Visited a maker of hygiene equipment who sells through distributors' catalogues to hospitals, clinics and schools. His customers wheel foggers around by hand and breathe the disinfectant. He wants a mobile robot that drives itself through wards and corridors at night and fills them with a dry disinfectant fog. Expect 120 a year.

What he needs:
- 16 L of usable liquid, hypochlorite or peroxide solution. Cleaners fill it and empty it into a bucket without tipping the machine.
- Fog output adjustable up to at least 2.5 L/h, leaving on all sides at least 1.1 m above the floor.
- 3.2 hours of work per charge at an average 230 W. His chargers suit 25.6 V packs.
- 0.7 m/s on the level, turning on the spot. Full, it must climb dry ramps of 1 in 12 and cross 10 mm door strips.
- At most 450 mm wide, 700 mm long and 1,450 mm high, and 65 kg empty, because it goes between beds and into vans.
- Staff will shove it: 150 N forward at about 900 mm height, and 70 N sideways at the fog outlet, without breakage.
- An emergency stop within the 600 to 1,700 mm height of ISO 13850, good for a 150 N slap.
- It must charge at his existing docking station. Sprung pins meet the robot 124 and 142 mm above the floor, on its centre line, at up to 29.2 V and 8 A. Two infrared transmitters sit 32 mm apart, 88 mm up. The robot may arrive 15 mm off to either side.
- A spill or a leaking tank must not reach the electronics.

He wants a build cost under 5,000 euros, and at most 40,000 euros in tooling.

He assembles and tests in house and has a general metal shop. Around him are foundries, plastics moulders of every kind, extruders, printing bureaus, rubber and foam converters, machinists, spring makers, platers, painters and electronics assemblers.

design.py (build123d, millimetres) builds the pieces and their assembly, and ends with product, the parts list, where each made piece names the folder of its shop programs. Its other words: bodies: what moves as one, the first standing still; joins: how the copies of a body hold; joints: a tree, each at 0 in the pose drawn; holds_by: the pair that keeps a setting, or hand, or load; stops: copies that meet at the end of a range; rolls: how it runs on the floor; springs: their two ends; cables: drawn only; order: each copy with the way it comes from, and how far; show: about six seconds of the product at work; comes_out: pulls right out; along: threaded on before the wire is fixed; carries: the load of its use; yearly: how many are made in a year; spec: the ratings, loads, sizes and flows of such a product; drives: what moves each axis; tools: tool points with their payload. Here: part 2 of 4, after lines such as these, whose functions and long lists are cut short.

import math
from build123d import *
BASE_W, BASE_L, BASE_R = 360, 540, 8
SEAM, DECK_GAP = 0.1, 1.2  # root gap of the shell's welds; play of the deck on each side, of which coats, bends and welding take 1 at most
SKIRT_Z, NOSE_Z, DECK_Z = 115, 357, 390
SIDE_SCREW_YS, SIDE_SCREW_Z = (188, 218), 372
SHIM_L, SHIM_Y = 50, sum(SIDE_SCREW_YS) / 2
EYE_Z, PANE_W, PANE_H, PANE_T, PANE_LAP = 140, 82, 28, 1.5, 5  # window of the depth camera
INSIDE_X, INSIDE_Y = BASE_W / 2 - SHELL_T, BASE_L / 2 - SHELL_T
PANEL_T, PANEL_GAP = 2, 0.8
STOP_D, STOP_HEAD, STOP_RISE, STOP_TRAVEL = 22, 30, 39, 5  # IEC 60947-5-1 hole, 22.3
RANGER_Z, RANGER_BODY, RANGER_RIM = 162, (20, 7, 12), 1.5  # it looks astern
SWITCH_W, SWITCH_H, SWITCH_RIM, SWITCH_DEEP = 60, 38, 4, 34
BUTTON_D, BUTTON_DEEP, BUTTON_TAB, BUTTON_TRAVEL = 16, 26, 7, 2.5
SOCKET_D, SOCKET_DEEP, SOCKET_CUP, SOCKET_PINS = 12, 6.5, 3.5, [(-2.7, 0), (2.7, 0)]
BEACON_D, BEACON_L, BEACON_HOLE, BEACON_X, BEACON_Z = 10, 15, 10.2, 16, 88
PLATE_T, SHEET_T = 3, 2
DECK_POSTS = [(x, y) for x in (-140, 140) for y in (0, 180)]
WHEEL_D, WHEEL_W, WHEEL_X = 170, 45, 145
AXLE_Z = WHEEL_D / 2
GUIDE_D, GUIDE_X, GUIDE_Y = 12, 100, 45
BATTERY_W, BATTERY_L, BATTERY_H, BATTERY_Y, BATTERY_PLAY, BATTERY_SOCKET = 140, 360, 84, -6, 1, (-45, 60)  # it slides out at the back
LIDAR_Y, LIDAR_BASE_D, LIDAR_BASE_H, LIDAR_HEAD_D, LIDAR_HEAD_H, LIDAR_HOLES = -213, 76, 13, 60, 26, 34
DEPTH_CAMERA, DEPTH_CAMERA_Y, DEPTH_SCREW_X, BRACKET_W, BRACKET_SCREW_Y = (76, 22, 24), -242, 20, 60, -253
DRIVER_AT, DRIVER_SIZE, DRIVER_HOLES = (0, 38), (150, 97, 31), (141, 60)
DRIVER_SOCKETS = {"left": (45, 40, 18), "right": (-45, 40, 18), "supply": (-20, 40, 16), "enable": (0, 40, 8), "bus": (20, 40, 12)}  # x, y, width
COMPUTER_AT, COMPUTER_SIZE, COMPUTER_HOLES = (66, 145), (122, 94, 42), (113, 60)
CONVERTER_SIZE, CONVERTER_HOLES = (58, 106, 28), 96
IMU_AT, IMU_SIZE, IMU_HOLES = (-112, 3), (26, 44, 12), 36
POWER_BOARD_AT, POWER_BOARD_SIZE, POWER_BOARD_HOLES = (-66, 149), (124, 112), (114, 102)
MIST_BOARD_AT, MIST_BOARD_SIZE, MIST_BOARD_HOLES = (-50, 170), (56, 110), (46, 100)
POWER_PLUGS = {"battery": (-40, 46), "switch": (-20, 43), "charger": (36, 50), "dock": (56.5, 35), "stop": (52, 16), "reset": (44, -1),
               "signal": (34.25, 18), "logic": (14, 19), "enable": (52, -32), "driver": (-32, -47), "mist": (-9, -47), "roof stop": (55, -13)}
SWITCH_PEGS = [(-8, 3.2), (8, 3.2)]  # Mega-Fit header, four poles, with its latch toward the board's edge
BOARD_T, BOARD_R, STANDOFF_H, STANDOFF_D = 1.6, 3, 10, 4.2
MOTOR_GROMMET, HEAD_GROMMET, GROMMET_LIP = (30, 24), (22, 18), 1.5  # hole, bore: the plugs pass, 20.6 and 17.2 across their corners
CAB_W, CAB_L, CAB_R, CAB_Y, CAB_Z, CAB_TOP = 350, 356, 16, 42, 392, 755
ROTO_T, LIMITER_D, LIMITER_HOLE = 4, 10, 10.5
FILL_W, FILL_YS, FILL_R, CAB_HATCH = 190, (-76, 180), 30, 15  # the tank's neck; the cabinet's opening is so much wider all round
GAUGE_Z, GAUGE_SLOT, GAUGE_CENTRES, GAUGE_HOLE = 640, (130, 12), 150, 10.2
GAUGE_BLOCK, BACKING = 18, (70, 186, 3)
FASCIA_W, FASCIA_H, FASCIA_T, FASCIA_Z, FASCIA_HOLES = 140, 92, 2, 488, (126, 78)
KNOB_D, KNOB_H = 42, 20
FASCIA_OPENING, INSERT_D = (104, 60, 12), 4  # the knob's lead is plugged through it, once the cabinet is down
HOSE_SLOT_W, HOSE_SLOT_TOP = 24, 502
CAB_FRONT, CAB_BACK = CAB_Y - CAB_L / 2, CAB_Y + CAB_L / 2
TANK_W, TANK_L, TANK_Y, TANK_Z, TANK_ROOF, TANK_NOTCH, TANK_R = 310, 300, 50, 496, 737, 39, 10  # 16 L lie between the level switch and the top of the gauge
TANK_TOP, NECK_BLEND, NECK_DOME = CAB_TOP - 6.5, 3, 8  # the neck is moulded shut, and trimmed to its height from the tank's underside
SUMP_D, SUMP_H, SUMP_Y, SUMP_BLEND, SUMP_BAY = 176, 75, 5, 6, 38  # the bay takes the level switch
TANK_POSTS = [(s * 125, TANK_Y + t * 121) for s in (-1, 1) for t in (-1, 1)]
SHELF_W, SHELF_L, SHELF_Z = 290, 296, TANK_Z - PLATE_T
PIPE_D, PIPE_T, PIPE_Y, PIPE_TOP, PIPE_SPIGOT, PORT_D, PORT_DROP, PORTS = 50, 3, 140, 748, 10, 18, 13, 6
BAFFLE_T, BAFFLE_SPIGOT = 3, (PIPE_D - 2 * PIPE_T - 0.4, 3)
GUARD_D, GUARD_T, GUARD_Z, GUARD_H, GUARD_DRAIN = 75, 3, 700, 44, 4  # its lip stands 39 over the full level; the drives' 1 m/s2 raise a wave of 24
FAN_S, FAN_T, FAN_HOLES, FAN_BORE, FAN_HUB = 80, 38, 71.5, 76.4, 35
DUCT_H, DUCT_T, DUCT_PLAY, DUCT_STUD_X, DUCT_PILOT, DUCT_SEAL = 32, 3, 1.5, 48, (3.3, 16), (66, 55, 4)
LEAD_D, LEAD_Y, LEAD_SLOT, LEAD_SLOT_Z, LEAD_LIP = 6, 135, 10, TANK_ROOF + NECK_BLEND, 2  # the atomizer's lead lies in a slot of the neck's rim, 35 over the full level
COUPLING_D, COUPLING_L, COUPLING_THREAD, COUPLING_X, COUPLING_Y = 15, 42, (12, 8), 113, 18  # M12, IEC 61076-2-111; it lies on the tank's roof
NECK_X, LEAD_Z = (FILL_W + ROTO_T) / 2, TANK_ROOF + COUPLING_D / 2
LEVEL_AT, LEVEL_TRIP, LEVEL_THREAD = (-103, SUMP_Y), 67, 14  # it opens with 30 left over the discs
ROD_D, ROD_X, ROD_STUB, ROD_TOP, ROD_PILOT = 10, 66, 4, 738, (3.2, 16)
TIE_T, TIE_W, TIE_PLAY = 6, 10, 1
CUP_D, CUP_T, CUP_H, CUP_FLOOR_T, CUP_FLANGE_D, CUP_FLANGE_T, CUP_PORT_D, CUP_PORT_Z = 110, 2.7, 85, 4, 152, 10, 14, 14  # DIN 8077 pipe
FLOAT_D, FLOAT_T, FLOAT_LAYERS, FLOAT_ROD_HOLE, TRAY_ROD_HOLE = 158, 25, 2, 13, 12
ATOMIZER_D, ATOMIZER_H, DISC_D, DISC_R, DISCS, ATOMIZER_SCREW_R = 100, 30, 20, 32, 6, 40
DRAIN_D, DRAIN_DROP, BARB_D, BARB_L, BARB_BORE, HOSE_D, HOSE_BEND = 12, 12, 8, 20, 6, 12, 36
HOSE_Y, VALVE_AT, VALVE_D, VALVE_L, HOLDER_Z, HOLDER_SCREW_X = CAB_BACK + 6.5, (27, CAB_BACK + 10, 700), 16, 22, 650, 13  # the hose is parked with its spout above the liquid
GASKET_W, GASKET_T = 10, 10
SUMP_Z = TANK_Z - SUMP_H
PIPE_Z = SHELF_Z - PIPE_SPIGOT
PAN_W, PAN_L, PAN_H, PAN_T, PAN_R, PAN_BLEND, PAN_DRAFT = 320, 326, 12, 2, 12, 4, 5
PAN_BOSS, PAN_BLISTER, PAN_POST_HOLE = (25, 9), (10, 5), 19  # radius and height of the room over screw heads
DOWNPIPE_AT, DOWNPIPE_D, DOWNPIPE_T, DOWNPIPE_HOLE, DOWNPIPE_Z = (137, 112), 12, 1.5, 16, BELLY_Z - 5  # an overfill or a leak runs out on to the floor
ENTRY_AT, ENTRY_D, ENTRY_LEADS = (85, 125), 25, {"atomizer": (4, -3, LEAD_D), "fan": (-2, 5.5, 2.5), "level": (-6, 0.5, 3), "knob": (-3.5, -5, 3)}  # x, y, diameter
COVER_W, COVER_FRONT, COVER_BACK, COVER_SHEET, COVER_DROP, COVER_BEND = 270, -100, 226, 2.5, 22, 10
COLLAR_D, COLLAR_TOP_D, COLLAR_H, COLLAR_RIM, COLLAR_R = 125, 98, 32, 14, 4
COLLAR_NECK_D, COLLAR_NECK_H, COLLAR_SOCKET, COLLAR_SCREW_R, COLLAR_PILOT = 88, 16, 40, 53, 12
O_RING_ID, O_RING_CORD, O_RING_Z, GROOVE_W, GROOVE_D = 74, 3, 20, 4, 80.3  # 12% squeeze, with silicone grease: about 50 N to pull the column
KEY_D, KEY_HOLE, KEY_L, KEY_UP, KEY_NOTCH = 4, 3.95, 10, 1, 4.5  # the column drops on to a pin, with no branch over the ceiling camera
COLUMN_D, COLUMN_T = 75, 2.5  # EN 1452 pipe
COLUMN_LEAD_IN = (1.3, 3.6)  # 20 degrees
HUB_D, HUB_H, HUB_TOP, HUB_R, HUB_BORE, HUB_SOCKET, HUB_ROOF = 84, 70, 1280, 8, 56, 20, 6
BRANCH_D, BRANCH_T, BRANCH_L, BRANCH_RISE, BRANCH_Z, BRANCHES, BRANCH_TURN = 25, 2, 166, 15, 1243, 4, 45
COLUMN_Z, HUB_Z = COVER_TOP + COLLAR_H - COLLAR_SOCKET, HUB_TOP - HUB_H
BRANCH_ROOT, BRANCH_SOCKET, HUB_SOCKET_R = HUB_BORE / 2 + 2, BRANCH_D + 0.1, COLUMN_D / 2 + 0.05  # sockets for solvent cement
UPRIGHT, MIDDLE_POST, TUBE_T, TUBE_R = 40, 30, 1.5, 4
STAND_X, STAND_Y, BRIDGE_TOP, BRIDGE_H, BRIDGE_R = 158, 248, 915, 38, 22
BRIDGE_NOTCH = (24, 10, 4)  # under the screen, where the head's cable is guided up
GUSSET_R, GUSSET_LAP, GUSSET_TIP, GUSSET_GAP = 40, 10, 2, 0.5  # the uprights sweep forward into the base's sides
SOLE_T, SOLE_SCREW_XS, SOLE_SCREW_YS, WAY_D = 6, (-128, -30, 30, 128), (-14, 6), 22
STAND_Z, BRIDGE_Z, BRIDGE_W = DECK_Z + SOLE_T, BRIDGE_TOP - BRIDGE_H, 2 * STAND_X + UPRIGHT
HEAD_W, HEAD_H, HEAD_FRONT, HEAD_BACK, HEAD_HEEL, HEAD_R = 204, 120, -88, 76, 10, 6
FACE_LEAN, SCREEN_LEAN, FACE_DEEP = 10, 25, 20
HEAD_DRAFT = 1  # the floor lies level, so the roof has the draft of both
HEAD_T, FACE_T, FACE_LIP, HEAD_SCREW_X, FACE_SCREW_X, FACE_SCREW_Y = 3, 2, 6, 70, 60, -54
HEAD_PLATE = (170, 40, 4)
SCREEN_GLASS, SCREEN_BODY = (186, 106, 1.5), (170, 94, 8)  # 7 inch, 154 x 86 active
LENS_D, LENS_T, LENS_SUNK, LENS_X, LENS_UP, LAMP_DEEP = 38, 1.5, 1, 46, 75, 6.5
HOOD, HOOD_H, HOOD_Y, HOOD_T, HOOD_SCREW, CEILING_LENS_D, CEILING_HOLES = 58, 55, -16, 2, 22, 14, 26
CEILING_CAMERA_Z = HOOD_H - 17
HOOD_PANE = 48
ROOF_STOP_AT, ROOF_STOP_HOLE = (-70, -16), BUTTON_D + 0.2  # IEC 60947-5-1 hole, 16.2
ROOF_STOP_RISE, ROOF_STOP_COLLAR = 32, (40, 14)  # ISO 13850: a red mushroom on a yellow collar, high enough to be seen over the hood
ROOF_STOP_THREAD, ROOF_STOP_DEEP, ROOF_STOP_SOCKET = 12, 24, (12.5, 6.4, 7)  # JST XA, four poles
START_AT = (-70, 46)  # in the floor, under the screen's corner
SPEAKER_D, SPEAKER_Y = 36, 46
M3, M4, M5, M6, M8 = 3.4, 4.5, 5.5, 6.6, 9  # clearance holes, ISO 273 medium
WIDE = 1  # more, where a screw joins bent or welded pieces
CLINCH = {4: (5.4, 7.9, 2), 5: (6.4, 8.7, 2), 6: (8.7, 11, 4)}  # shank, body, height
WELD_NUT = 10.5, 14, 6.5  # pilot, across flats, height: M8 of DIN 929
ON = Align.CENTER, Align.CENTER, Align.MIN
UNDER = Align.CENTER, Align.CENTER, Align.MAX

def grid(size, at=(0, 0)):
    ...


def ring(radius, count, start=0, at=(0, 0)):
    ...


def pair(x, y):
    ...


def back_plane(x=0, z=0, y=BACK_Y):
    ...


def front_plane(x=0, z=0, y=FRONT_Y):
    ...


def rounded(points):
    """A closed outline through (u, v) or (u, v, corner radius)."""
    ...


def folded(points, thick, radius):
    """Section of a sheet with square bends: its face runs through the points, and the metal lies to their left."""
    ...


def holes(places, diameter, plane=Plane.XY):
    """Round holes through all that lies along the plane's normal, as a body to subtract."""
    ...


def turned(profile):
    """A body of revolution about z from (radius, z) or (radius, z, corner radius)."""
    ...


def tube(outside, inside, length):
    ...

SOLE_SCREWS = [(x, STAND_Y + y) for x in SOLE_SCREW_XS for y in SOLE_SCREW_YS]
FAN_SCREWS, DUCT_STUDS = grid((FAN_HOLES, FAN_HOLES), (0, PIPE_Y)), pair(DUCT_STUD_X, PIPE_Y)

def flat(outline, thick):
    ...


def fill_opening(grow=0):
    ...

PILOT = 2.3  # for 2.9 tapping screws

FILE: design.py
def make_fascia():
    with BuildPart() as fascia:
        with BuildSketch():
            RectangleRounded(FASCIA_W, FASCIA_H, 3)
            with Locations(*grid(FASCIA_HOLES)):
                Circle(M3 / 2, mode=Mode.SUBTRACT)
            Circle(7.3 / 2, mode=Mode.SUBTRACT)  # M7 bush
            with Locations((7.8, 0)):  # the potentiometer's tab
                Circle(1.5, mode=Mode.SUBTRACT)
        extrude(amount=FASCIA_T)
    return fascia.part


def sump_outline(grow=0):
    with BuildSketch(mode=Mode.PRIVATE) as outline:
        with Locations((-SUMP_BAY / 2, SUMP_Y)):
            SlotCenterToCenter(SUMP_BAY, SUMP_D + 2 * grow)
    return outline.sketch


def tank_body(inset=0):
    """The tank's mould, or with an inset the room inside; z = 0 is the underside that lies on the shelf."""
    x, y, outer, inner = TANK_W / 2 - inset, TANK_L / 2 - inset, TANK_R + 4 - inset, TANK_R + inset
    corner = [(x, y - TANK_NOTCH, outer), (x - TANK_NOTCH, y - TANK_NOTCH, inner), (x - TANK_NOTCH, y, outer)]
    plan = [(s * u, TANK_Y + t * v, r) for s, t in ((1, 1), (-1, 1), (-1, -1), (1, -1)) for u, v, r in corner[::s * t]]
    with BuildPart(mode=Mode.PRIVATE) as body:
        with BuildSketch(Plane.XY.offset(inset)):
            add(rounded(plan))
        extrude(amount=TANK_ROOF - TANK_Z - 2 * inset)
        levels = body.edges().group_by(Axis.Z)
        fillet(levels[0] + levels[-1], TANK_R - inset)
        with BuildSketch(Plane.XY.offset(inset)):
            add(sump_outline(-inset))
        extrude(amount=-SUMP_H)
        fillet(body.edges().group_by(Axis.Z)[0], TANK_R - inset)
        fillet(body.faces().filter_by(Plane.XY).sort_by(Axis.Z)[1].inner_wires()[0].edges(), SUMP_BLEND + inset)
        with BuildSketch(Plane.XY.offset(TANK_ROOF - TANK_Z - inset)):
            add(fill_opening(ROTO_T - inset))
        extrude(amount=TANK_TOP + NECK_DOME - TANK_ROOF)
        fillet(body.edges().group_by(Axis.Z)[-1], ROTO_T + 2 - inset)
        fillet(body.faces().filter_by(Plane.XY).sort_by(Axis.Z)[-2].inner_wires()[0].edges(), NECK_BLEND + inset)
    return body.part


TANK_FLOOR_HOLES = [((0, PIPE_Y), PIPE_D + 0.2)]
SUMP_HOLES = [((0, SUMP_Y), DRAIN_D + 0.2), (LEVEL_AT, 10.2), *[(p, ROD_D + 0.1) for p in pair(ROD_X, SUMP_Y)]]
GAUGE_PORTS = [(0, GAUGE_Z + s * GAUGE_CENTRES / 2) for s in (-1, 1)]
TANK_FRONT = TANK_Y - TANK_L / 2


def make_tank():
    with BuildPart() as tank:
        add(tank_body())
        add(tank_body(ROTO_T), mode=Mode.SUBTRACT)
        split(bisect_by=Plane.XY.offset(TANK_TOP - TANK_Z), keep=Keep.BOTTOM)
        with Locations((NECK_X, LEAD_Y, LEAD_SLOT_Z - TANK_Z)):
            Box(2 * ROTO_T, LEAD_SLOT, TANK_TOP - LEAD_SLOT_Z, align=ON, mode=Mode.SUBTRACT)
        for level, cuts in ((0, TANK_FLOOR_HOLES), (-SUMP_H, SUMP_HOLES)):
            for place, d in cuts:
                with Locations((*place, level)):
                    Cylinder(d / 2, 2 * ROTO_T, align=ON, mode=Mode.SUBTRACT)
        with BuildSketch(front_plane(0, -TANK_Z, TANK_FRONT)):
            with Locations(*GAUGE_PORTS):
                Circle(GAUGE_HOLE / 2)
        extrude(amount=-2 * ROTO_T, mode=Mode.SUBTRACT)
    return tank.part


def make_tank_shelf():
    with BuildPart() as shelf:
        with BuildSketch():
            with Locations((0, TANK_Y)):
                RectangleRounded(SHELF_W, SHELF_L, 10)
            add(sump_outline(SUMP_BLEND + 1), mode=Mode.SUBTRACT)
        extrude(amount=PLATE_T)
        for places, d in (([(0, PIPE_Y)], DUCT_SEAL[0] + 1), (TANK_POSTS, M6), (DUCT_STUDS, 4)):
            add(holes(places, d), mode=Mode.SUBTRACT)
    return shelf.part


def make_standpipe():
    with BuildPart() as pipe:
        add(tube(PIPE_D, PIPE_D - 2 * PIPE_T, PIPE_TOP - PIPE_Z))
        for k in range(PORTS // 2):
            with Locations(Location((0, 0, PIPE_TOP - PIPE_Z - PORT_DROP), (0, 0, 360 * k / PORTS))):
                Cylinder(PORT_D / 2, 2 * PIPE_D, rotation=(0, 90, 0), mode=Mode.SUBTRACT)
    return pipe.part


def make_baffle():
    """It shuts the standpipe, so that the air sweeps out over the liquid; z = 0 lies on the pipe's end."""
    r, deep = BAFFLE_SPIGOT[0] / 2, BAFFLE_SPIGOT[1]
    return turned([(0, -deep), (r - 1, -deep), (r, 1 - deep), (r, 0), (PIPE_D / 2, 0), (PIPE_D / 2, BAFFLE_T), (0, BAFFLE_T)])


GUARD_DRAINS = pair((PIPE_D + GUARD_D - 2 * GUARD_T) / 4, 0)


def make_splash_guard():
    """A cup round the air ports: waves break on it, and what comes over runs back through two small holes."""
    r, bore = GUARD_D / 2, PIPE_D / 2 + 0.1
    with BuildPart() as guard:
        add(turned([(bore, 0), (r, 0), (r, GUARD_H), (r - GUARD_T, GUARD_H), (r - GUARD_T, GUARD_T), (bore + 1, GUARD_T), (bore, GUARD_T - 1)]))
        add(holes(GUARD_DRAINS, GUARD_DRAIN), mode=Mode.SUBTRACT)
    return guard.part


def make_fan_duct():
    """It comes off with its fan when two nuts are undone from the side."""
    socket, neck = PIPE_D / 2 + DUCT_PLAY, DUCT_H - PIPE_SPIGOT - 1
    with BuildPart() as duct:
        with BuildSketch(Plane.XY, Plane.XY.offset(DUCT_H - DUCT_T)):
            RectangleRounded(FAN_S, FAN_S, 6)
        extrude(amount=DUCT_T)
        with BuildSketch(Plane.XY.offset(DUCT_H - DUCT_T)):  # ears
            SlotCenterToCenter(2 * DUCT_STUD_X, 18)
            with Locations(*pair(DUCT_STUD_X, 0)):
                Circle(M4 / 2, mode=Mode.SUBTRACT)
        extrude(amount=DUCT_T)
        Cone(FAN_S / 2 - 0.5, socket + DUCT_T, neck + 2, align=ON)
        Cylinder(socket + DUCT_T, DUCT_H, align=ON)
        with GridLocations(FAN_HOLES, FAN_HOLES, 2, 2):
            Cylinder(4.5, DUCT_H, align=ON)
            Cylinder(DUCT_PILOT[0] / 2, DUCT_PILOT[1], align=ON, mode=Mode.SUBTRACT)
        add(turned([(0, 0), (FAN_BORE / 2 - 2, 0), (PIPE_D / 2 - PIPE_T, neck), (socket, neck), (socket, DUCT_H - 1), (socket + 1, DUCT_H), (0, DUCT_H)]), mode=Mode.SUBTRACT)
    return duct.part


def make_duct_seal():
    return tube(*DUCT_SEAL)


def make_guide_rod():
    length = ROD_TOP - SUMP_Z + ROD_STUB
    with BuildPart() as rod:
        Cylinder(ROD_D / 2, length, align=ON)
        with Locations((0, 0, length)):
            Hole(ROD_PILOT[0] / 2, ROD_PILOT[1])
    return rod.part


def make_rod_tie():
    """It lies in the tank's neck, against the splash guard, and holds the rods' tips; the float stops under its ears."""
    with BuildPart() as tie:
        with BuildSketch():
            add(fill_opening(-TIE_PLAY))
            split(bisect_by=Plane.XZ.offset(GUARD_D / 2 + TIE_PLAY - PIPE_Y), keep=Keep.TOP)
            offset(amount=-TIE_W, kind=Kind.INTERSECTION, mode=Mode.SUBTRACT)
            with Locations(*pair((ROD_X + FILL_W / 2 - TIE_W - TIE_PLAY) / 2, SUMP_Y)):
                SlotCenterToCenter(FILL_W / 2 - TIE_W - TIE_PLAY - ROD_X, 16)
            with Locations(*pair(ROD_X, SUMP_Y)):
                Circle(M4 / 2, mode=Mode.SUBTRACT)
        extrude(amount=TIE_T)
    return tie.part


def make_atomizer_tray():
    """A length of pipe; floor and flange are welded on."""
    with BuildPart() as tray:
        add(tube(CUP_D, CUP_D - 2 * CUP_T, CUP_H))
        for plane in (Plane.XZ, Plane.YZ):  # the liquid's way in
            add(holes([(0, CUP_PORT_Z)], CUP_PORT_D, plane), mode=Mode.SUBTRACT)
    return tray.part


def make_tray_floor():
    with BuildPart() as floor:
        Cylinder(CUP_D / 2 - CUP_T - 0.2, CUP_FLOOR_T, align=ON)
        add(holes(ring(ATOMIZER_SCREW_R, 3, 90), M4), mode=Mode.SUBTRACT)
    return floor.part


def make_tray_flange():
    with BuildPart() as flange:
        add(tube(CUP_FLANGE_D, CUP_D + 0.4, CUP_FLANGE_T))
        add(holes(pair(ROD_X, 0), TRAY_ROD_HOLE), mode=Mode.SUBTRACT)
    return flange.part


def make_float_ring():
    with BuildPart() as float_ring:
        add(tube(FLOAT_D, CUP_D - 1, FLOAT_T))  # closed-cell foam, stretched on to the tray
        add(holes(pair(ROD_X, 0), FLOAT_ROD_HOLE), mode=Mode.SUBTRACT)
    return float_ring.part


def make_cover_gasket():
    """It sticks to the cover and is drawn free; the rim of the tank's neck squeezes it by 35%."""
    return flat(fill_opening((ROTO_T + GASKET_W) / 2) - fill_opening((ROTO_T - GASKET_W) / 2), GASKET_T)


def pan_body(inset=0):
    """The room over the drip pan's underside, or with an inset the room inside; z = 0 lies on the deck."""
    with BuildPart(mode=Mode.PRIVATE) as body:
        with BuildSketch(Plane.XY.offset(inset)):
            with Locations((0, CAB_Y)):
                RectangleRounded(PAN_W - 2 * inset, PAN_L - 2 * inset, PAN_R - inset)
        extrude(amount=2 * PAN_H - inset, taper=-PAN_DRAFT)
        fillet(body.edges().group_by(Axis.Z)[0], PAN_BLEND - inset)
        for places, (r, high) in ((TANK_POSTS, PAN_BOSS), ([p for p in DECK_POSTS if p[1] < TANK_Y], PAN_BLISTER)):
            with Locations(*[(x, y, inset) for x, y in places]):
                foot = r + 0.7 * inset
                add(turned([(0, -1), (r + 4, -1), (r + 4, 0), (foot, 0, PAN_BLEND - inset), (foot - 0.36 * high, high, PAN_T + inset), (0, high)]), mode=Mode.SUBTRACT)
    return body.part


PAN_HOLES = [*[(p, PAN_POST_HOLE) for p in TANK_POSTS], (ENTRY_AT, ENTRY_D + 0.2), (DOWNPIPE_AT, DOWNPIPE_D + 0.1)]


def make_drip_pan():
    """The shelf's posts pass through raised bosses, and the cables through a sealed gland, which clamps it to the deck: all below it stays dry."""
    with BuildPart() as pan:
        add(pan_body())
        add(pan_body(PAN_T), mode=Mode.SUBTRACT)
        split(bisect_by=Plane.XY.offset(PAN_H), keep=Keep.BOTTOM)
        for place, d in PAN_HOLES:
            add(holes([place], d), mode=Mode.SUBTRACT)
    return pan.part


def make_downpipe():
    return tube(DOWNPIPE_D, DOWNPIPE_D - 2 * DOWNPIPE_T, DECK_Z + PAN_T - DOWNPIPE_Z)


# ======== Cover and column
COLLAR_SCREWS = ring(COLLAR_SCREW_R, 4, 45)


def make_tank_cover():
    """z = 0 is its top. Four black screws clamp it and the cabinet to the posts"""
    with BuildPart() as cover:
        with BuildSketch(Plane.YZ):
            add(folded([(COVER_BACK, -COVER_DROP), (COVER_BACK, 0), (COVER_FRONT, 0)], COVER_SHEET, COVER_BEND))
        extrude(amount=COVER_W / 2, both=True)
        fillet(cover.edges().filter_by(Axis.Z).group_by(Axis.Y)[0], 10)
        for places, d in (([(0, CAB_Y)], COLLAR_NECK_D + 0.6), ([(x, CAB_Y + y) for x, y in COLLAR_SCREWS], M3), (TANK_POSTS, M6)):
            add(holes(places, d), mode=Mode.SUBTRACT)
    return cover.part


SOCKET_R, KEY_Z = COLUMN_D / 2 + 0.2, COLLAR_H - COLLAR_SOCKET + KEY_UP
KEY_PLANE = Plane((0, COLLAR_NECK_D / 2, KEY_Z), z_dir=(0, -1, 0))
COLLAR_OUTSIDE = [(COLLAR_TOP_D / 2, COLLAR_H, COLLAR_R), (COLLAR_D / 2, COLLAR_RIM, COLLAR_R), (COLLAR_D / 2, 0)]


def make_collar():
    seat, bore = COLLAR_H - COLLAR_SOCKET, COLUMN_D / 2 - COLUMN_T
    with BuildPart() as collar:
        add(turned([*COLLAR_OUTSIDE, (COLLAR_NECK_D / 2, 0), (COLLAR_NECK_D / 2, 1 - COLLAR_NECK_H), (COLLAR_NECK_D / 2 - 1, -COLLAR_NECK_H), (bore, -COLLAR_NECK_H),
                    (bore, seat), (SOCKET_R, seat), (SOCKET_R, COLLAR_H - 1), (SOCKET_R + 1, COLLAR_H)]))
        with Locations((0, 0, O_RING_Z)):
            Cylinder(GROOVE_D / 2, GROOVE_W, mode=Mode.SUBTRACT)
        with Locations(*COLLAR_SCREWS):
            Cylinder(PILOT / 2, COLLAR_PILOT, align=ON, mode=Mode.SUBTRACT)
        with Locations(KEY_PLANE):
            Cylinder(KEY_HOLE / 2, KEY_L, align=ON, mode=Mode.SUBTRACT)
    return collar.part


def make_column():
    """It is pulled out of the collar to fill the tank. Its notches lie within the lead-in, clear of the O-ring."""
    r, (step, long), length = COLUMN_D / 2, COLUMN_LEAD_IN, HUB_Z + HUB_SOCKET - COLUMN_Z
    with BuildPart() as column:
        add(turned([(r - COLUMN_T, 0), (r - step, 0), (r, long), (r, length), (r - COLUMN_T, length)]))
        for plane in (Plane.XZ, Plane.YZ):
            add(holes([(0, KEY_UP)], KEY_NOTCH, plane), mode=Mode.SUBTRACT)
    return column.part


def branch_axis(k):
    """Branch k runs along z of this place, which lies on the hub's axis."""
    return Location((0, 0, BRANCH_Z - HUB_Z), (0, 0, 360 * k / BRANCHES)) * Rot(0, 90 - BRANCH_RISE, 0)


def make_outlet_hub():
    socket = HUB_SOCKET_R
    with BuildPart() as hub:
        add(turned([(0, HUB_H), (HUB_D / 2, HUB_H, HUB_R), (HUB_D / 2, 0), (socket + 1, 0), (socket, 1), (socket, HUB_SOCKET), (HUB_BORE / 2, HUB_SOCKET), (HUB_BORE / 2, HUB_H - HUB_ROOF), (0, HUB_H - HUB_ROOF)]))
        with Locations(*[branch_axis(k) for k in range(BRANCHES)]):
            Cylinder(BRANCH_SOCKET / 2, HUB_D, align=ON, mode=Mode.SUBTRACT)
    return hub.part


def make_branch():
    return tube(BRANCH_D, BRANCH_D - 2 * BRANCH_T, BRANCH_L)


# ======== Stand
def square_tube(side):
    return flat(RectangleRounded(side, side, TUBE_R) - RectangleRounded(side - 2 * TUBE_T, side - 2 * TUBE_T, TUBE_R - TUBE_T), BRIDGE_Z - STAND_Z)


def make_upright():
    return square_tube(UPRIGHT)


def make_middle_post():
    return square_tube(MIDDLE_POST)


def make_stand_sole():
    with BuildPart() as sole:
        with BuildSketch():
            RectangleRounded(BASE_W, UPRIGHT + 4, BASE_R)
            with Locations(*[(x, y - STAND_Y) for x, y in SOLE_SCREWS]):
                Circle((M6 + WIDE / 2) / 2, mode=Mode.SUBTRACT)
            Circle(HEAD_GROMMET[0] / 2 + GROMMET_LIP + 0.5, mode=Mode.SUBTRACT)
            with Locations(*pair(STAND_X, 0)):  # vents
                Circle(3, mode=Mode.SUBTRACT)
        extrude(amount=SOLE_T)
    return sole.part


def make_stand_gusset():
    """It lies on the upright's side, flush with the base. x = 0 is the upright's front, y = 0 the sole's top."""
    low, toe = GUSSET_GAP - SOLE_T, -GUSSET_R
    top = low + GUSSET_TIP + GUSSET_R
    with BuildPart() as gusset:
        with BuildSketch():
            add(rounded([(toe, low), (0, low), (0, 0), (GUSSET_LAP, 0), (GUSSET_LAP, top, 2), (toe, top)]))
            with Locations((toe, top)):
                Circle(GUSSET_R, mode=Mode.SUBTRACT)
        extrude(amount=SHEET_T)
    return gusset.part


def make_bridge_channel():
    y, x = UPRIGHT / 2, BRIDGE_W / 2
    with BuildPart() as channel:
        with BuildSketch(Plane.YZ):
            add(folded([(-y, BRIDGE_H), (-y, 0), (y, 0), (y, BRIDGE_H)], TUBE_T, TUBE_T))
        extrude(amount=x, both=True)
        fillet(channel.edges().filter_by(Axis.Y).group_by(Axis.Z)[-1], BRIDGE_R)
        add(holes([(0, 0)], WAY_D), mode=Mode.SUBTRACT)
        add(holes(pair(HEAD_SCREW_X, 0), 12), mode=Mode.SUBTRACT)  # way for the head's screws
        with BuildSketch(back_plane(0, BRIDGE_H, y)):
            RectangleRounded(BRIDGE_NOTCH[0], 2 * BRIDGE_NOTCH[1], BRIDGE_NOTCH[2])
        extrude(amount=-TUBE_T, mode=Mode.SUBTRACT)
    return channel.part


def make_bridge_cap():
    x, low = BRIDGE_W / 2, 2 * TUBE_T
    with BuildPart() as cap:
        with BuildSketch(Plane.XZ):
            add(folded([(x, low), (x, BRIDGE_H), (-x, BRIDGE_H), (-x, low)], TUBE_T, BRIDGE_R - TUBE_T))
        extrude(amount=UPRIGHT / 2 - TUBE_T - SEAM, both=True)
        add(holes([(0, 0)], WAY_D), mode=Mode.SUBTRACT)
        add(holes(pair(HEAD_SCREW_X, 0), M5), mode=Mode.SUBTRACT)
    return cap.part


# ======== Head
def sine_cosine(degrees):
    return math.sin(math.radians(degrees)), math.cos(math.radians(degrees))


FACE_PLANE = Plane((0, HEAD_FRONT, 0), (1, 0, 0), (0, *sine_cosine(FACE_LEAN - 90)))
SCREEN_RUN = (HEAD_H - HEAD_HEEL) * math.tan(math.radians(SCREEN_LEAN))
SCREEN_PLANE = Plane((0, HEAD_BACK - SCREEN_RUN / 2, (HEAD_H + HEAD_HEEL) / 2), (-1, 0, 0), (0, *sine_cosine(SCREEN_LEAN)[::-1]))
ROOF_PLANE = Plane((0, 0, HEAD_H), (1, 0, 0), (0, *sine_cosine(2 * HEAD_DRAFT)))
CHEEK_PLANES = [Plane((s * HEAD_W / 2, 0, HEAD_H / 2), (0, 0, 1), (s * sine_cosine(HEAD_DRAFT)[1], sine_cosine(HEAD_DRAFT)[0], 0)) for s in (1, -1)]
HOOD_SCREWS = [(s * HOOD_SCREW, HOOD_Y + s * HOOD_SCREW) for s in (-1, 1)]
ROOF_HOLES = [(HOOD_SCREWS, M3), ([(0, HOOD_Y)], 16), ([ROOF_STOP_AT], ROOF_STOP_HOLE)]
HEAD_FLOOR_HOLES = [([(0, 0)], HEAD_GROMMET[0] + 2 * GROMMET_LIP + 1), (pair(HEAD_SCREW_X, 0), M5), (pair(FACE_SCREW_X, FACE_SCREW_Y), M3), ([(0, SPEAKER_Y), *ring(9, 6, 0, (0, SPEAKER_Y))], 4),
                    ([START_AT], BUTTON_D + 0.5), ([(x, y - 4) for x, y in HOOD_SCREWS], 10)]  # the last are the driver's way to the hood's screws


def head_body(inset=0):
    """The head's outside, or with an inset the room inside."""
    with BuildPart(mode=Mode.PRIVATE) as body:
        with Locations((0, HEAD_BACK - inset, inset)):
            Box(HEAD_W + 20, HEAD_BACK - HEAD_FRONT + 20, HEAD_H + 20, align=(Align.CENTER, Align.MAX, Align.MIN))
        for plane in (FACE_PLANE, SCREEN_PLANE, ROOF_PLANE, *CHEEK_PLANES):
            split(bisect_by=plane.offset(-inset), keep=Keep.BOTTOM)
        fillet(body.edges(), HEAD_R - inset)
    return body.part


def head_band(outer, inner, start, end):
    """The head's wall between two insets and two depths behind its face."""
    with BuildPart(mode=Mode.PRIVATE) as band:
        add(head_body(outer))
        add(head_body(inner), mode=Mode.SUBTRACT)
        split(bisect_by=FACE_PLANE.offset(-end))
        if start:
            split(bisect_by=FACE_PLANE.offset(-start), keep=Keep.BOTTOM)
    return band.part

def screen_window():
    """It runs along the mould's pull."""
    with BuildPart(mode=Mode.PRIVATE) as window:
        with BuildSketch(SCREEN_PLANE.offset(-SCREEN_GLASS[2])):
            RectangleRounded(SCREEN_BODY[0] + 1, SCREEN_BODY[1] + 2, 1)
        extrude(amount=HEAD_T, dir=(0, -1, 0))
    return window.part


def head_moulding():
    with BuildPart(mode=Mode.PRIVATE) as shell:
        add(head_body())
        add(head_body(HEAD_T), mode=Mode.SUBTRACT)
        split(bisect_by=FACE_PLANE.offset(-FACE_DEEP), keep=Keep.BOTTOM)
        with BuildSketch(SCREEN_PLANE.offset(-SCREEN_GLASS[2])) as rebate:
            RectangleRounded(SCREEN_GLASS[0] + 0.6, SCREEN_GLASS[1] + 0.6, 3.3)
        extrude(amount=HEAD_T, mode=Mode.SUBTRACT)
        extrude(rebate.sketch, amount=HEAD_T, dir=(0, 1, 0), mode=Mode.SUBTRACT)
        add(screen_window(), mode=Mode.SUBTRACT)
    return shell.part


def make_head_shell():
    with BuildPart() as shell:
        add(head_moulding())
        for plane, drilled in ((ROOF_PLANE, ROOF_HOLES), (Plane.XY.offset(HEAD_T), HEAD_FLOOR_HOLES)):
            with BuildSketch(plane):
                for places, d in drilled:
                    with Locations(*places):
                        Circle(d / 2)
            extrude(amount=-HEAD_T, mode=Mode.SUBTRACT)
    return shell.part


def make_head_plate():
    """It clamps the head's floor to the bridge."""
    with BuildPart() as plate:
        with BuildSketch():
            RectangleRounded(*HEAD_PLATE)
            Circle(HEAD_GROMMET[0] / 2, mode=Mode.SUBTRACT)
            with Locations(*pair(HEAD_SCREW_X, 0)):
                Circle(CLINCH[5][0] / 2, mode=Mode.SUBTRACT)
        extrude(amount=PLATE_T)
    return plate.part


def make_head_face():
    lip = HEAD_T + 0.3
    with BuildPart() as face:
        add(head_band(0, FACE_T, 0, FACE_DEEP))
        add(head_band(FACE_T / 2, lip + FACE_T, FACE_DEEP - 3, FACE_DEEP))
        add(head_band(lip, lip + FACE_T, FACE_DEEP - 3, FACE_DEEP + FACE_LIP))
        for x, y in pair(FACE_SCREW_X, FACE_SCREW_Y):
            with BuildSketch(Plane.XY.offset(HEAD_T)):
                with Locations((x, y - 6)):
                    SlotOverall(22, 10, rotation=90)
                with Locations((x, y)):
                    Circle(PILOT / 2, mode=Mode.SUBTRACT)
            extrude(amount=9)
        with Locations(FACE_PLANE):
            with Locations(*pair(LENS_X, LENS_UP)):
                Cylinder(5, LAMP_DEEP - 1, align=UNDER)
                CounterBoreHole(2.6, LENS_D / 2 + 0.2, LENS_SUNK, LAMP_DEEP)
    return face.part


def make_eye_lens():
    return flat(Circle(LENS_D / 2), LENS_T)


def make_camera_hood():
    with BuildPart() as hood:
        with BuildSketch():
            RectangleRounded(HOOD, HOOD, 6)
        extrude(amount=HOOD_H)
        fillet(hood.edges().group_by(Axis.Z)[-1], 3)
        with BuildSketch():
            RectangleRounded(HOOD - 2 * HOOD_T, HOOD - 2 * HOOD_T, 6 - HOOD_T)
            with Locations(*[(x + math.copysign(1, x), y - HOOD_Y + math.copysign(1, x)) for x, y in HOOD_SCREWS]):
                RectangleRounded(10, 10, 3, mode=Mode.SUBTRACT)
        extrude(amount=HOOD_H - HOOD_T, mode=Mode.SUBTRACT)
        with Locations(*[(x, y - HOOD_Y) for x, y in HOOD_SCREWS]):
            Cylinder(PILOT / 2, 10, align=ON, mode=Mode.SUBTRACT)
        with Locations(*[(x, y, CEILING_CAMERA_Z) for x, y in pair(CEILING_HOLES / 2, 0)]):
            Cylinder(3.5, HOOD_H - CEILING_CAMERA_Z - 1, align=ON)
            Cylinder(PILOT / 2, 11, align=ON, mode=Mode.SUBTRACT)
        Hole(CEILING_LENS_D / 2 + 0.3)
    return hood.part


def make_hood_pane():
    return flat(RectangleRounded(HOOD_PANE, HOOD_PANE, 3), PANE_T)


# ======== Circuit boards
def bare_board(size, pitch):
    with BuildPart() as board:
        with BuildSketch():
            RectangleRounded(*size, BOARD_R)
            with Locations(*grid(pitch)):
                Circle(1.6, mode=Mode.SUBTRACT)
        extrude(amount=BOARD_T)
    return board.part


def make_power_board():
    x, y = POWER_PLUGS["switch"]
    with BuildPart() as board:
        add(bare_board(POWER_BOARD_SIZE, POWER_BOARD_HOLES))
        add(holes([(x + u, y + v) for u, v in SWITCH_PEGS], 3), mode=Mode.SUBTRACT)
    return board.part


def make_mist_board():
    return bare_board(MIST_BOARD_SIZE, MIST_BOARD_HOLES)


# ======== Bought units
def finned_case(size, pitch, sockets, screw=M4):
    """A case with two ears along x, fins on its top and a row of plugs (x, y, width)."""
    long, wide, high = size
    with BuildPart() as case:
        with BuildSketch():
            RectangleRounded(long, wide, 3)
            with Locations(*set(grid(pitch))):
                Circle(screw / 2, mode=Mode.SUBTRACT)
        extrude(amount=3)
        Box(pitch[0] - 10, wide, high, align=ON)
        with Locations((0, 0, high)):
            with GridLocations(7, 0, int((pitch[0] - 16) / 7), 1):
                Box(4, wide, 8, mode=Mode.SUBTRACT)
        for x, y, width in sockets:
            with Locations((x, y, high - 5)):
                Box(width, 10, 10, align=ON)
    return case.part


def make_wheel_driver():
    return finned_case(DRIVER_SIZE, DRIVER_HOLES, DRIVER_SOCKETS.values())


def make_computer():
    return finned_case(COMPUTER_SIZE, COMPUTER_HOLES, [(x, y, 14) for x in (-40, -20, 0, 20, 40) for y in (-40, 40)])


def make_converter():
    wide, long, high = CONVERTER_SIZE
    return finned_case((long, wide, high), (CONVERTER_HOLES, 0), [(-30, 0, 12), (30, 0, 12)])


def make_inertial_unit():
    wide, long, high = IMU_SIZE
    with BuildPart() as unit:
        with BuildSketch():
            RectangleRounded(wide, long, 3)
            with Locations((0, -IMU_HOLES / 2), (0, IMU_HOLES / 2)):
                Circle(M3 / 2, mode=Mode.SUBTRACT)
        extrude(amount=3)
        Box(wide, IMU_HOLES - 9, high, align=ON)
    return unit.part


def make_battery():
    with BuildPart() as battery:
        Box(BATTERY_W, BATTERY_L, BATTERY_H, align=ON)
        fillet(battery.edges(), 4)
        with Locations(back_plane(*BATTERY_SOCKET, BATTERY_L / 2)):  # XT60 socket, facing the rear panel
            Box(18, 10, 8, align=ON)
        with BuildSketch(Plane.XY.offset(BATTERY_SOCKET[1])):  # handle
            with Locations((10, BATTERY_L / 2)):
                RectangleRounded(76, 48, 10)
                RectangleRounded(64, 36, 4, mode=Mode.SUBTRACT)
        extrude(amount=5, both=True)
    return battery.part


def make_lidar_base():
    with BuildPart() as base:
        Cylinder(LIDAR_BASE_D / 2, LIDAR_BASE_H, align=ON)
        chamfer(base.edges().sort_by(Axis.Z)[-1], 2)
        Cylinder(8, LIDAR_BASE_H + 12, align=ON)  # spindle with the motor's stator
        with GridLocations(LIDAR_HOLES, LIDAR_HOLES, 2, 2):
            Cylinder(1.5, 7, align=ON, mode=Mode.SUBTRACT)
    return base.part


def make_lidar_head():
    with BuildPart() as head:
        add(turned([(8.05, 0.2), (LIDAR_HEAD_D / 2, 0.2), (LIDAR_HEAD_D / 2, LIDAR_HEAD_H, 4), (0, LIDAR_HEAD_H), (0, 12.1), (8.05, 12.1)]))
        with BuildSketch(Plane.XZ.offset(LIDAR_HEAD_D / 2)):  # sender and receiver
            with Locations(*pair(9, LIDAR_HEAD_H / 2)):
                Circle(5)
        extrude(amount=-6, mode=Mode.SUBTRACT)
    return head.part


def make_depth_camera():
    wide, high, deep = DEPTH_CAMERA
    with BuildPart() as camera:
        with BuildSketch():
            RectangleRounded(wide, high, 4)
        extrude(amount=deep)
        with Locations(*[(x, 0, deep) for x in (-26, 0, 26)]):
            Hole(4.5, 1.5)
        with Locations(*pair(DEPTH_SCREW_X, 0)):
            Cylinder(1.5, 7, align=ON, mode=Mode.SUBTRACT)
    return camera.part


def make_ceiling_camera():
    with BuildPart() as camera:
        with BuildSketch():
            RectangleRounded(34, 32, 2)
            with Locations(*pair(CEILING_HOLES / 2, 0)):
                Circle(M3 / 2, mode=Mode.SUBTRACT)
        extrude(amount=-BOARD_T)
        Box(16, 16, 6, align=ON)
        Cylinder(CEILING_LENS_D / 2, 16, align=ON)
    return camera.part


def make_screen():
    with BuildPart() as screen:
        with BuildSketch():
            RectangleRounded(*SCREEN_GLASS[:2], 3)
        extrude(amount=-SCREEN_GLASS[2])
        with Locations((0, 0, -SCREEN_GLASS[2])):
            Box(*SCREEN_BODY, align=UNDER)
    return screen.part


def make_speaker():
    r = SPEAKER_D / 2
    return turned([(r - 2, 0), (r, 0), (r, 3), (11, 8), (11, 14), (0, 14), (0, 5), (6, 5)])


def make_antenna():
    return flat(Rectangle(14, 50), 0.8)


def make_lamp():
    return turned([(0, 0), (2.9, 0), (2.9, 1), (2.5, 1), (2.5, 5, 1.5), (0, 5)])


def make_beacon_eye():
    return turned([(0, -BEACON_L), (BEACON_D / 2, -BEACON_L), (BEACON_D / 2, 0), (BEACON_D / 2 + 1.5, 0), (BEACON_D / 2 + 1, 1.5), (0, 1.5)])


def make_range_sensor():
    wide, high, deep = RANGER_BODY
    with BuildPart() as sensor:
        with BuildSketch():
            RectangleRounded(wide + 2 * RANGER_RIM, high + 2 * RANGER_RIM, 2)
        extrude(amount=1)
        Box(wide, high, deep, align=UNDER)
        with BuildSketch(Plane.XZ):  # two catches behind the panel
            for s in (-1, 1):
                add(rounded([(s * wide / 2, -PANEL_T), (s * (wide / 2 + 0.5), -PANEL_T), (s * wide / 2, -6)]))
        extrude(amount=2, both=True)
        with Locations(*[(x, y, 1) for x, y in pair(4, 0)]):  # sender and receiver
            Hole(2, 0.4)
    return sensor.part


def make_stop_body():
    with BuildPart() as body:
        add(turned([(0, -13), (STOP_D / 2, -13), (STOP_D / 2, 0), (14.75, 0), (14.75, 11, 1.2), (9.15, 11), (9.15, 4), (0, 4)]))
    return body.part


def make_stop_head():
    return turned([(0, 10), (9, 10), (9, 20), (STOP_HEAD / 2, 20, 1.5), (STOP_HEAD / 2, STOP_RISE, 3), (0, STOP_RISE)])


def make_stop_nut():
    with BuildPart() as ring_nut:
        with BuildSketch(Plane.XY.offset(-PANEL_T)):
            Circle(14.5)
            Circle(STOP_D / 2, mode=Mode.SUBTRACT)
            with PolarLocations(14.5, 12):
                Circle(1.45, mode=Mode.SUBTRACT)
        extrude(amount=-6)
    return ring_nut.part


def make_stop_contacts():
    with BuildPart() as contacts:
        with Locations((0, 0, -13)):
            Box(29.5, 29.5, 6, align=UNDER)
            with GridLocations(10, 0, 2, 1):
                Box(9.7, 38, 34, align=UNDER)
    return contacts.part


def make_roof_stop_body():
    """z = 0 is the face of the collar's gasket, which seals the head's roof."""
    r, collar, high = BUTTON_D / 2, ROOF_STOP_COLLAR[0] / 2, ROOF_STOP_COLLAR[1]
    wide, thick, deep = ROOF_STOP_SOCKET
    with BuildPart() as body:
        add(turned([(0, -ROOF_STOP_DEEP), (r - 0.7, -ROOF_STOP_DEEP), (r - 0.7, -ROOF_STOP_THREAD - 0.7), (r, -ROOF_STOP_THREAD), (r, 0), (collar, 0), (collar, 1.5),
                    (STOP_HEAD / 2 - 2, high), (6.1, high), (6.1, -STOP_TRAVEL - 0.1), (0, -STOP_TRAVEL - 0.1)]))
        with Locations((0, 0, -ROOF_STOP_DEEP)):
            Box(wide, thick, deep, align=UNDER)
            Box(wide - 1.4, thick - 1.4, deep, align=UNDER, mode=Mode.SUBTRACT)
    return body.part


def make_roof_stop_head():
    under = ROOF_STOP_COLLAR[1] + STOP_TRAVEL + 1
    return turned([(0, 0), (6, 0), (6, under), (STOP_HEAD / 2, under, 1), (STOP_HEAD / 2, ROOF_STOP_RISE, 4), (0, ROOF_STOP_RISE)])


def make_main_switch():
    wide, high = SWITCH_W - 2 * SWITCH_RIM, SWITCH_H - 2 * SWITCH_RIM
    with BuildPart() as switch:
        with BuildSketch():
            RectangleRounded(SWITCH_W, SWITCH_H, 2)
        extrude(amount=3)
        Box(wide, high, SWITCH_DEEP, align=UNDER)
        with BuildSketch(Plane.XZ):  # rocker, and the two catches behind the panel
            add(rounded([(-20, 3), (20, 3), (20, 9), (0, 5), (-20, 4)]))
            for s in (-1, 1):
                add(rounded([(s * wide / 2, -PANEL_T), (s * (wide / 2 + 0.8), -PANEL_T), (s * wide / 2, -8)]))
        extrude(amount=11, both=True)
    return switch.part


def make_push_button():
    r = BUTTON_D / 2
    with BuildPart() as body:
        add(turned([(0, -BUTTON_DEEP), (r - 1, -BUTTON_DEEP), (r - 1, -15), (r, -15), (r, 0), (r + 1, 0), (r + 1, 1.2), (r + 0.2, 2), (6.1, 2), (6.1, -3.1), (0, -3.1)]))
        with Locations((0, 0, -BUTTON_DEEP)):
            with GridLocations(6, 6, 2, 2):
                Box(0.5, 2.8, BUTTON_TAB, align=UNDER)
    return body.part


def make_button_cap():
    return turned([(0, -0.5), (6, -0.5), (6, 5, 0.25), (0, 5)])


def make_charge_socket():
    """z = 0 lies on the panel's back."""
    r = SOCKET_D / 2
    with BuildPart() as shell:
        add(turned([(4.8, -SOCKET_DEEP), (r, -SOCKET_DEEP), (r, -2), (7.5, -2), (7.5, 0), (r, 0), (r, 9.1), (r - 0.4, 9.5), (4.8, 9.5)]))
        with Locations((0, 4.8)):  # for the plug's key
            Box(2.2, 1.2, 10, align=ON, mode=Mode.SUBTRACT)
    return shell.part


def make_socket_insert():
    with BuildPart() as insert:
        with BuildSketch(Plane.XY.offset(-SOCKET_DEEP)):
            Circle(4.8)
            with Locations(*SOCKET_PINS):
                Circle(0.53, mode=Mode.SUBTRACT)
        extrude(amount=SOCKET_DEEP + 1)
    return insert.part


def make_socket_pins():
    with BuildPart() as pins:
        with Locations(*[(x, y, -SOCKET_DEEP - SOCKET_CUP) for x, y in SOCKET_PINS]):
            Cylinder(0.5, 17.5, align=ON)
            Cylinder(0.32, 2.5, align=ON, mode=Mode.SUBTRACT)
    return pins.part


def make_ring_terminal():
    with BuildPart() as terminal:
        with BuildSketch():
            Circle(3.3)
            Rectangle(5.3, 3.4, align=(Align.MIN, Align.CENTER))
            Circle(1.6, mode=Mode.SUBTRACT)
        extrude(amount=0.8)
        with Locations(Location((4.7, 0, 2), (0, 90, 0))):
            add(tube(4, 2.4, 4.8))
    return terminal.part


def make_terminal_sleeve():
    with BuildPart() as sleeve:
        with Locations(Location((5.5, 0, 2), (0, 90, 0))):
            add(tube(4.9, 4.06, 10.5))
    return sleeve.part


def make_potentiometer():
    with BuildPart() as body:
        add(turned([(0, -8.5), (8.25, -8.5, 0.8), (8.25, 0), (3.5, 0), (3.5, 7), (3.06, 7), (3.06, -1.5), (0, -1.5)]))
        with Locations((0, -8.75, -3.5)):
            with GridLocations(5, 0, 3, 1):
                Box(2.2, 17.5, 0.5)
        with Locations((7.8, 0, 0.5)):
            Box(0.9, 2.4, 2)
    return body.part


def make_knob_shaft():
    with BuildPart() as shaft:
        with Locations((0, 0, -1.4)):
            Cylinder(3, 21.4, align=ON)
        with Locations((0, 4.5, 10)):
            Box(6, 6, 10, align=ON, mode=Mode.SUBTRACT)
    return shaft.part


def make_knob():
    r = KNOB_D / 2
    with BuildPart() as knob:
        add(turned([(0, 7), (r - 3, 7), (r - 3, 0), (r, 0), (r, KNOB_H, 2), (0, KNOB_H)]))
        with Locations((0, 0, 4)):
            with PolarLocations(r + 1, 24):
                Cylinder(1.6, KNOB_H, align=ON, mode=Mode.SUBTRACT)
        with BuildSketch():  # D bore
            Circle(3)
            with Locations((0, 4.5)):
                Rectangle(6, 6, mode=Mode.SUBTRACT)
        extrude(amount=17.5, mode=Mode.SUBTRACT)
        with Locations((0, r / 2, KNOB_H)):
            Box(1.2, r / 2, 0.8, mode=Mode.SUBTRACT)
    return knob.part


def make_fan_frame():
    with BuildPart() as frame:
        with BuildSketch(Plane.XY, Plane.XY.offset(FAN_T - 4)):
            RectangleRounded(FAN_S, FAN_S, 3.5)
        extrude(amount=4)
        Cylinder(FAN_S / 2 - 0.2, FAN_T, align=ON)
        with GridLocations(FAN_HOLES, FAN_HOLES, 2, 2):
            Cylinder(3.8, FAN_T, align=ON)
            Hole(M4 / 2)
        Hole(FAN_BORE / 2)
        Cylinder(FAN_HUB / 2, 3, align=ON)
        with PolarLocations(0, 2, 0, 180):
            Box(FAN_BORE + 1, 4, 3, align=ON)
        Cylinder(4, 15, align=ON)
    return frame.part


def make_fan_rotor():
    with BuildPart() as rotor:
        with Locations((0, 0, 3.2)):
            Cylinder(FAN_HUB / 2, FAN_T - 4, align=ON)
        with Locations((0, 0, FAN_T / 2 + 2)):
            with PolarLocations(25.5, 7):
                Box(21, 28, 1.2, rotation=(58, 0, 0))
        Cylinder(4.05, 15.1, align=ON, mode=Mode.SUBTRACT)
    return rotor.part


def make_atomizer():
    with BuildPart() as module:
        Cylinder(ATOMIZER_D / 2, ATOMIZER_H, align=ON)
        chamfer(module.edges().sort_by(Axis.Z)[-1], 2)
        with Locations(*[(x, y, ATOMIZER_H) for x, y in ring(DISC_R, DISCS)]):  # each disc lies under a seal and a ring nut
            add(tube(DISC_D + 7, DISC_D - 2, 2))
            Hole(DISC_D / 2 - 1, 2)
        with Locations(*ring(ATOMIZER_SCREW_R, 3, 90)):
            Cylinder(2, 9, align=ON, mode=Mode.SUBTRACT)
    return module.part


def make_level_gauge():
    """z = 0 lies on the tank's wall."""
    with BuildPart() as gauge:
        with Locations((0, -GAUGE_CENTRES / 2), (0, GAUGE_CENTRES / 2)):
            Box(GAUGE_BLOCK, GAUGE_BLOCK, 15, align=ON)
            Cylinder(5, 12, align=UNDER)
        with Locations((0, 0, 8)):
            Cylinder(6, GAUGE_CENTRES, rotation=(90, 0, 0))
            Cylinder(4, GAUGE_CENTRES + 8, rotation=(90, 0, 0), mode=Mode.SUBTRACT)
            with Locations((0, -GAUGE_CENTRES / 2), (0, GAUGE_CENTRES / 2)):
                Cylinder(2.5, 20, align=UNDER, mode=Mode.SUBTRACT)
    return gauge.part


def make_level_switch():
    low, high = LEVEL_TRIP - 15, LEVEL_TRIP + 7
    return turned([(0, -LEVEL_THREAD), (5, -LEVEL_THREAD), (5, 0), (10, 0), (10, 4), (4, 4), (4, low), (12, low, 3), (12, high, 3), (4, high), (4, high + 10), (7, high + 10), (7, high + 12), (0, high + 12)])


def make_lead_grommet():
    """It is slit to take the lead from the side, and the cover's gasket presses it shut. z = 0 is the slot's floor."""
    with BuildPart() as seal:
        with BuildSketch():
            RectangleRounded(GASKET_W, LEAD_SLOT + 2 * LEAD_LIP, 1)
            with GridLocations(0, LEAD_SLOT + LEAD_LIP, 1, 2):
                Rectangle(ROTO_T, LEAD_LIP, mode=Mode.SUBTRACT)
        extrude(amount=TANK_TOP - LEAD_SLOT_Z)
        add(holes([(0, LEAD_Z - LEAD_SLOT_Z)], LEAD_D, Plane.YZ), mode=Mode.SUBTRACT)
    return seal.part


def coupling_half(nose):
    """Coupling ring, grip and bend relief; z = 0 is the face at which plug and socket meet, and the thread ends at nose."""
    r, thread_r = COUPLING_D / 2, COUPLING_THREAD[0] / 2
    return turned([(0, nose), (thread_r, nose), (thread_r, 0), (r, 0), (r, 10), (r - 1, 10), (r - 1, 12), (r, 12), (r, 30), (LEAD_D / 2 + 1, COUPLING_L), (0, COUPLING_L)])


def make_atomizer_plug():
    return coupling_half(-COUPLING_THREAD[1])


def make_atomizer_socket():
    return coupling_half(COUPLING_THREAD[1] + 2)


def make_deck_gland():
    """Its seal is slit to each hole, so that the leads go in with their plugs on."""
    r = ENTRY_D / 2
    with BuildPart() as gland:
        add(turned([(r - 2.5, -13), (r, -13), (r, 0), (r + 2, 0), (r + 2, 26, 5), (0, 26), (0, 14), (r - 2.5, 14)]))
        with BuildSketch(Plane.XY, Plane.XY.offset(10)):
            RegularPolygon(15, 6, major_radius=False)
            Circle(r, mode=Mode.SUBTRACT)
        extrude(amount=7)
        for x, y, d in ENTRY_LEADS.values():
            add(holes([(x, y)], d + 0.2), mode=Mode.SUBTRACT)
    return gland.part


def hose_tail():
    """It stands on z = 0."""
    r = BARB_D / 2
    return turned([(0, 0), (r, 0), (r, BARB_L - 5), (r + 0.4, BARB_L - 5), (r - 0.4, BARB_L), (0, BARB_L)])


TAIL_PLANE = Plane((0, DRAIN_D, -DRAIN_DROP), z_dir=(0, 1, 0))


def make_drain_outlet():
    """z = 0 lies under the sump; its spigot ends flush with the sump's floor."""
    r = DRAIN_D / 2
    with BuildPart() as outlet:
        add(turned([(0, ROTO_T), (r, ROTO_T), (r, 0), (13, 0), (13, -3), (r, -3), (r, -DRAIN_DROP - r, 2), (0, -DRAIN_DROP - r)]))
        with Locations(TAIL_PLANE):
            Cylinder(r - 1, DRAIN_D, align=UNDER)
            add(hose_tail())
        with Locations(TAIL_PLANE.offset(-DRAIN_D)):
            Cylinder(BARB_BORE / 2, DRAIN_D + BARB_L, align=ON, mode=Mode.SUBTRACT)
        with Locations((0, 0, ROTO_T)):
            Hole(BARB_BORE / 2 + 1, ROTO_T + DRAIN_DROP + BARB_BORE / 2 + 0.5)
    return outlet.part


VALVE_STEM = Plane((0, -VALVE_D / 2 + 3, 0), (1, 0, 0), (0, 1, 0))


def make_drain_valve():
    with BuildPart() as valve:
        Cylinder(VALVE_D / 2, VALVE_L)
        with Locations(Plane.XY.offset(VALVE_L / 2), -Plane.XY.offset(-VALVE_L / 2)):
            add(hose_tail())
        Hole(BARB_BORE / 2)
        with Locations(VALVE_STEM):
            Cylinder(5.05, VALVE_D, align=ON, mode=Mode.SUBTRACT)
    return valve.part


def make_valve_plug():
    """Drawn shut."""
    with BuildPart() as plug:
        with Locations(VALVE_STEM.offset(0.1)):
            Cylinder(5, VALVE_D + 3, align=ON)
        with BuildSketch(VALVE_STEM.offset(VALVE_D - 1)):  # lever
            with Locations((10, 0)):
                SlotCenterToCenter(20, 6)
        extrude(amount=4)
        Cylinder(BARB_BORE / 2, VALVE_D, rotation=(0, 90, 0), mode=Mode.SUBTRACT)
    return plug.part


HOSE_START, HOSE_END = (0, SUMP_Y + DRAIN_D, SUMP_Z - DRAIN_DROP), (*VALVE_AT[:2], VALVE_AT[2] - VALVE_L / 2)


def make_drain_hose():
    """It comes out of its holder and swings down over the robot's back, into a bucket."""
    with BuildPart() as hose:
        with BuildLine() as way:
            FilletPolyline(HOSE_START, (0, HOSE_Y, HOSE_START[2]), (0, HOSE_Y, HOSE_SLOT_TOP), (VALVE_AT[0], HOSE_Y, HOLDER_Z - 70), (*VALVE_AT[:2], HOLDER_Z - 20), HOSE_END, radius=HOSE_BEND)
        with BuildSketch(Plane(HOSE_START, z_dir=(0, 1, 0))):
            Circle(HOSE_D / 2)
            Circle(BARB_D / 2, mode=Mode.SUBTRACT)
        sweep(path=way.line)
    return hose.part


def make_hose_holder():
    """The hose snaps in from +x."""
    r, wall = HOSE_D / 2, CAB_BACK - VALVE_AT[1]
    with BuildPart() as holder:
        with BuildSketch():
            Circle(r + 1.5)
            with Locations((-4, wall)):
                Rectangle(8, -wall - r, align=Align.MIN)
                Rectangle(HOLDER_SCREW_X + 8, 1.5, align=Align.MIN)
            Circle(r, mode=Mode.SUBTRACT)
            Rectangle(HOSE_D, HOSE_D - 2, align=(Align.MIN, Align.CENTER), mode=Mode.SUBTRACT)
        extrude(amount=5, both=True)
        add(holes([(HOLDER_SCREW_X, 0)], M3, Plane.XZ), mode=Mode.SUBTRACT)
    return holder.part


def make_hose_clip():
    with BuildPart() as clip:
        add(tube(HOSE_D + 1.4, HOSE_D, 7))
        with Locations((HOSE_D / 2 + 0.2, 0, 3.5)):
            Box(3, 6, 7, align=(Align.MIN, Align.CENTER, Align.CENTER))
    return clip.part


def make_o_ring():
    with BuildPart() as o_ring:
        Torus((O_RING_ID + O_RING_CORD) / 2, O_RING_CORD / 2)
    return o_ring.part


def grommet(hole, bore):
    r, lip = hole / 2, hole / 2 + GROMMET_LIP
    return turned([(bore / 2, 2), (lip, 2, 0.8), (lip, 0), (r, 0), (r, -PLATE_T), (lip, -PLATE_T), (r - 0.5, -PLATE_T - 2.5), (bore / 2, -PLATE_T - 2.5)])


def make_fascia_insert():
    return turned([(1.5, 0), (1.5, -ROTO_T), (INSERT_D / 2, -ROTO_T), (INSERT_D / 2, 0)])


def make_compression_limiter():
    return tube(LIMITER_D, M6, ROTO_T)


# ======== Standard fasteners
HEADS = {"ISO4762": {3: (5.5, 3), 4: (7, 4), 5: (8.5, 5), 6: (10, 6)}, "ISO7380": {3: (5.7, 1.65), 4: (7.6, 2.2), 5: (9.5, 2.75), 6: (10.5, 3.3)},
         "ISO7045": {3: (5.6, 2.4), 4: (8, 3.1)}, "TAPPING": {2.9: (5.5, 2.4), 4.2: (8, 3.5)}, "ISO4017": {8: (13, 5.3)}, "ISO10642": {3: (6.72, 1.86)}}


def screw(standard, d, length):
    across, high = HEADS[standard][d]
    r, tip = across / 2, 0.8 * d if standard == "TAPPING" else 0.1 * d
    shank = [(0, -length), (0.1 * d if standard == "TAPPING" else 0.4 * d, -length), (d / 2, tip - length)]
    head = {"ISO4762": [(d / 2, 0), (r, 0), (r, 0.9 * high), (0.9 * r, high), (0, high)], "ISO4017": [(d / 2, 0), (0, 0)], "ISO10642": [(d / 2, -high), (r, 0), (0, 0)]}
    dome = [(d / 2, 0), (r, 0), (r, 0.25 * high), (0.8 * r, 0.7 * high), (0.5 * r, high), (0, high)]
    with BuildPart() as part:
        add(turned(shank + head.get(standard, dome)))
        with BuildSketch(Plane.XY.offset(0 if standard in ("ISO4017", "ISO10642") else high)):
            if standard in ("ISO7045", "TAPPING"):
                Rectangle(0.9 * r, 0.7)
                Rectangle(0.7, 0.9 * r)
            else:
                RegularPolygon(r if standard == "ISO4017" else 0.32 * d, 6, major_radius=False)
        if standard == "ISO4017":
            extrude(amount=high)
        else:
            extrude(amount=-0.6 * high, mode=Mode.SUBTRACT)
    return part.part


def nut(d, across, high):
    return flat(RegularPolygon(across / 2, 6, major_radius=False) - Circle(d / 2), high)


def lock_nut(d, across, high):
    with BuildPart() as part:
        with BuildSketch():
            RegularPolygon(across / 2, 6, major_radius=False)
        extrude(amount=0.8 * d)
        Cylinder(across / 2 - 0.2, high, align=ON)
        Hole(d / 2)
    return part.part


def make_castor_nut():
    pilot, across, high = WELD_NUT
    with BuildPart() as weld_nut:
        with BuildSketch():
            RegularPolygon(across / 2, 6, major_radius=False)
        extrude(amount=high)
        Cylinder(pilot / 2, 0.9, align=UNDER)
        Hole(4)
    return weld_nut.part


def clinch_nut(d):
    shank, body, high = CLINCH[d]
    return turned([(d / 2, -0.9), (shank / 2, -0.9), (shank / 2, 0), (body / 2, 0), (body / 2, high), (d / 2, high)])


def pin(d, start, end):
    return turned([(0, start), (d / 2, start), (d / 2, end), (0, end)])


# ======== Places
def above(places, z):
    return [Location((x, y, z)) for x, y in places]


def below(places, z):
    return [Location((x, y, z), (180, 0, 0)) for x, y in places]


def behind(places, y):
    return [back_plane(x, z, y).location for x, z in places]


def ahead(places, y):
    return [front_plane(x, z, y).location for x, z in places]


def sideways(x, inward=False):
    return [Location((s * x, y, SIDE_SCREW_Z), (0, -90 * s if inward else 90 * s, 0)) for s in SIDES for y in SIDE_SCREW_YS]


SIDES = (1, -1)  # left, right
WHEELS = [Plane((s * WHEEL_X, 0, AXLE_Z), (0, s, 0), (s, 0, 0)).location for s in SIDES]
CARRIERS = [(s * GUIDE_X, 0) for s in SIDES]
SHIMS = [Plane((s * (INSIDE_X - DECK_GAP), SHIM_Y, DECK_Z), (0, s, 0), (s, 0, 0)).location for s in SIDES]
GUSSETS = [Plane.YZ.offset(s * (BRIDGE_W + SHEET_T) / 2 - SHEET_T / 2).location * Pos(STAND_Y - UPRIGHT / 2, STAND_Z) for s in SIDES]
COUPLING = back_plane(COUPLING_X, LEAD_Z, COUPLING_Y).location
HEAD = Location((0, STAND_Y, BRIDGE_TOP))
ROOF = HEAD * ROOF_PLANE.location
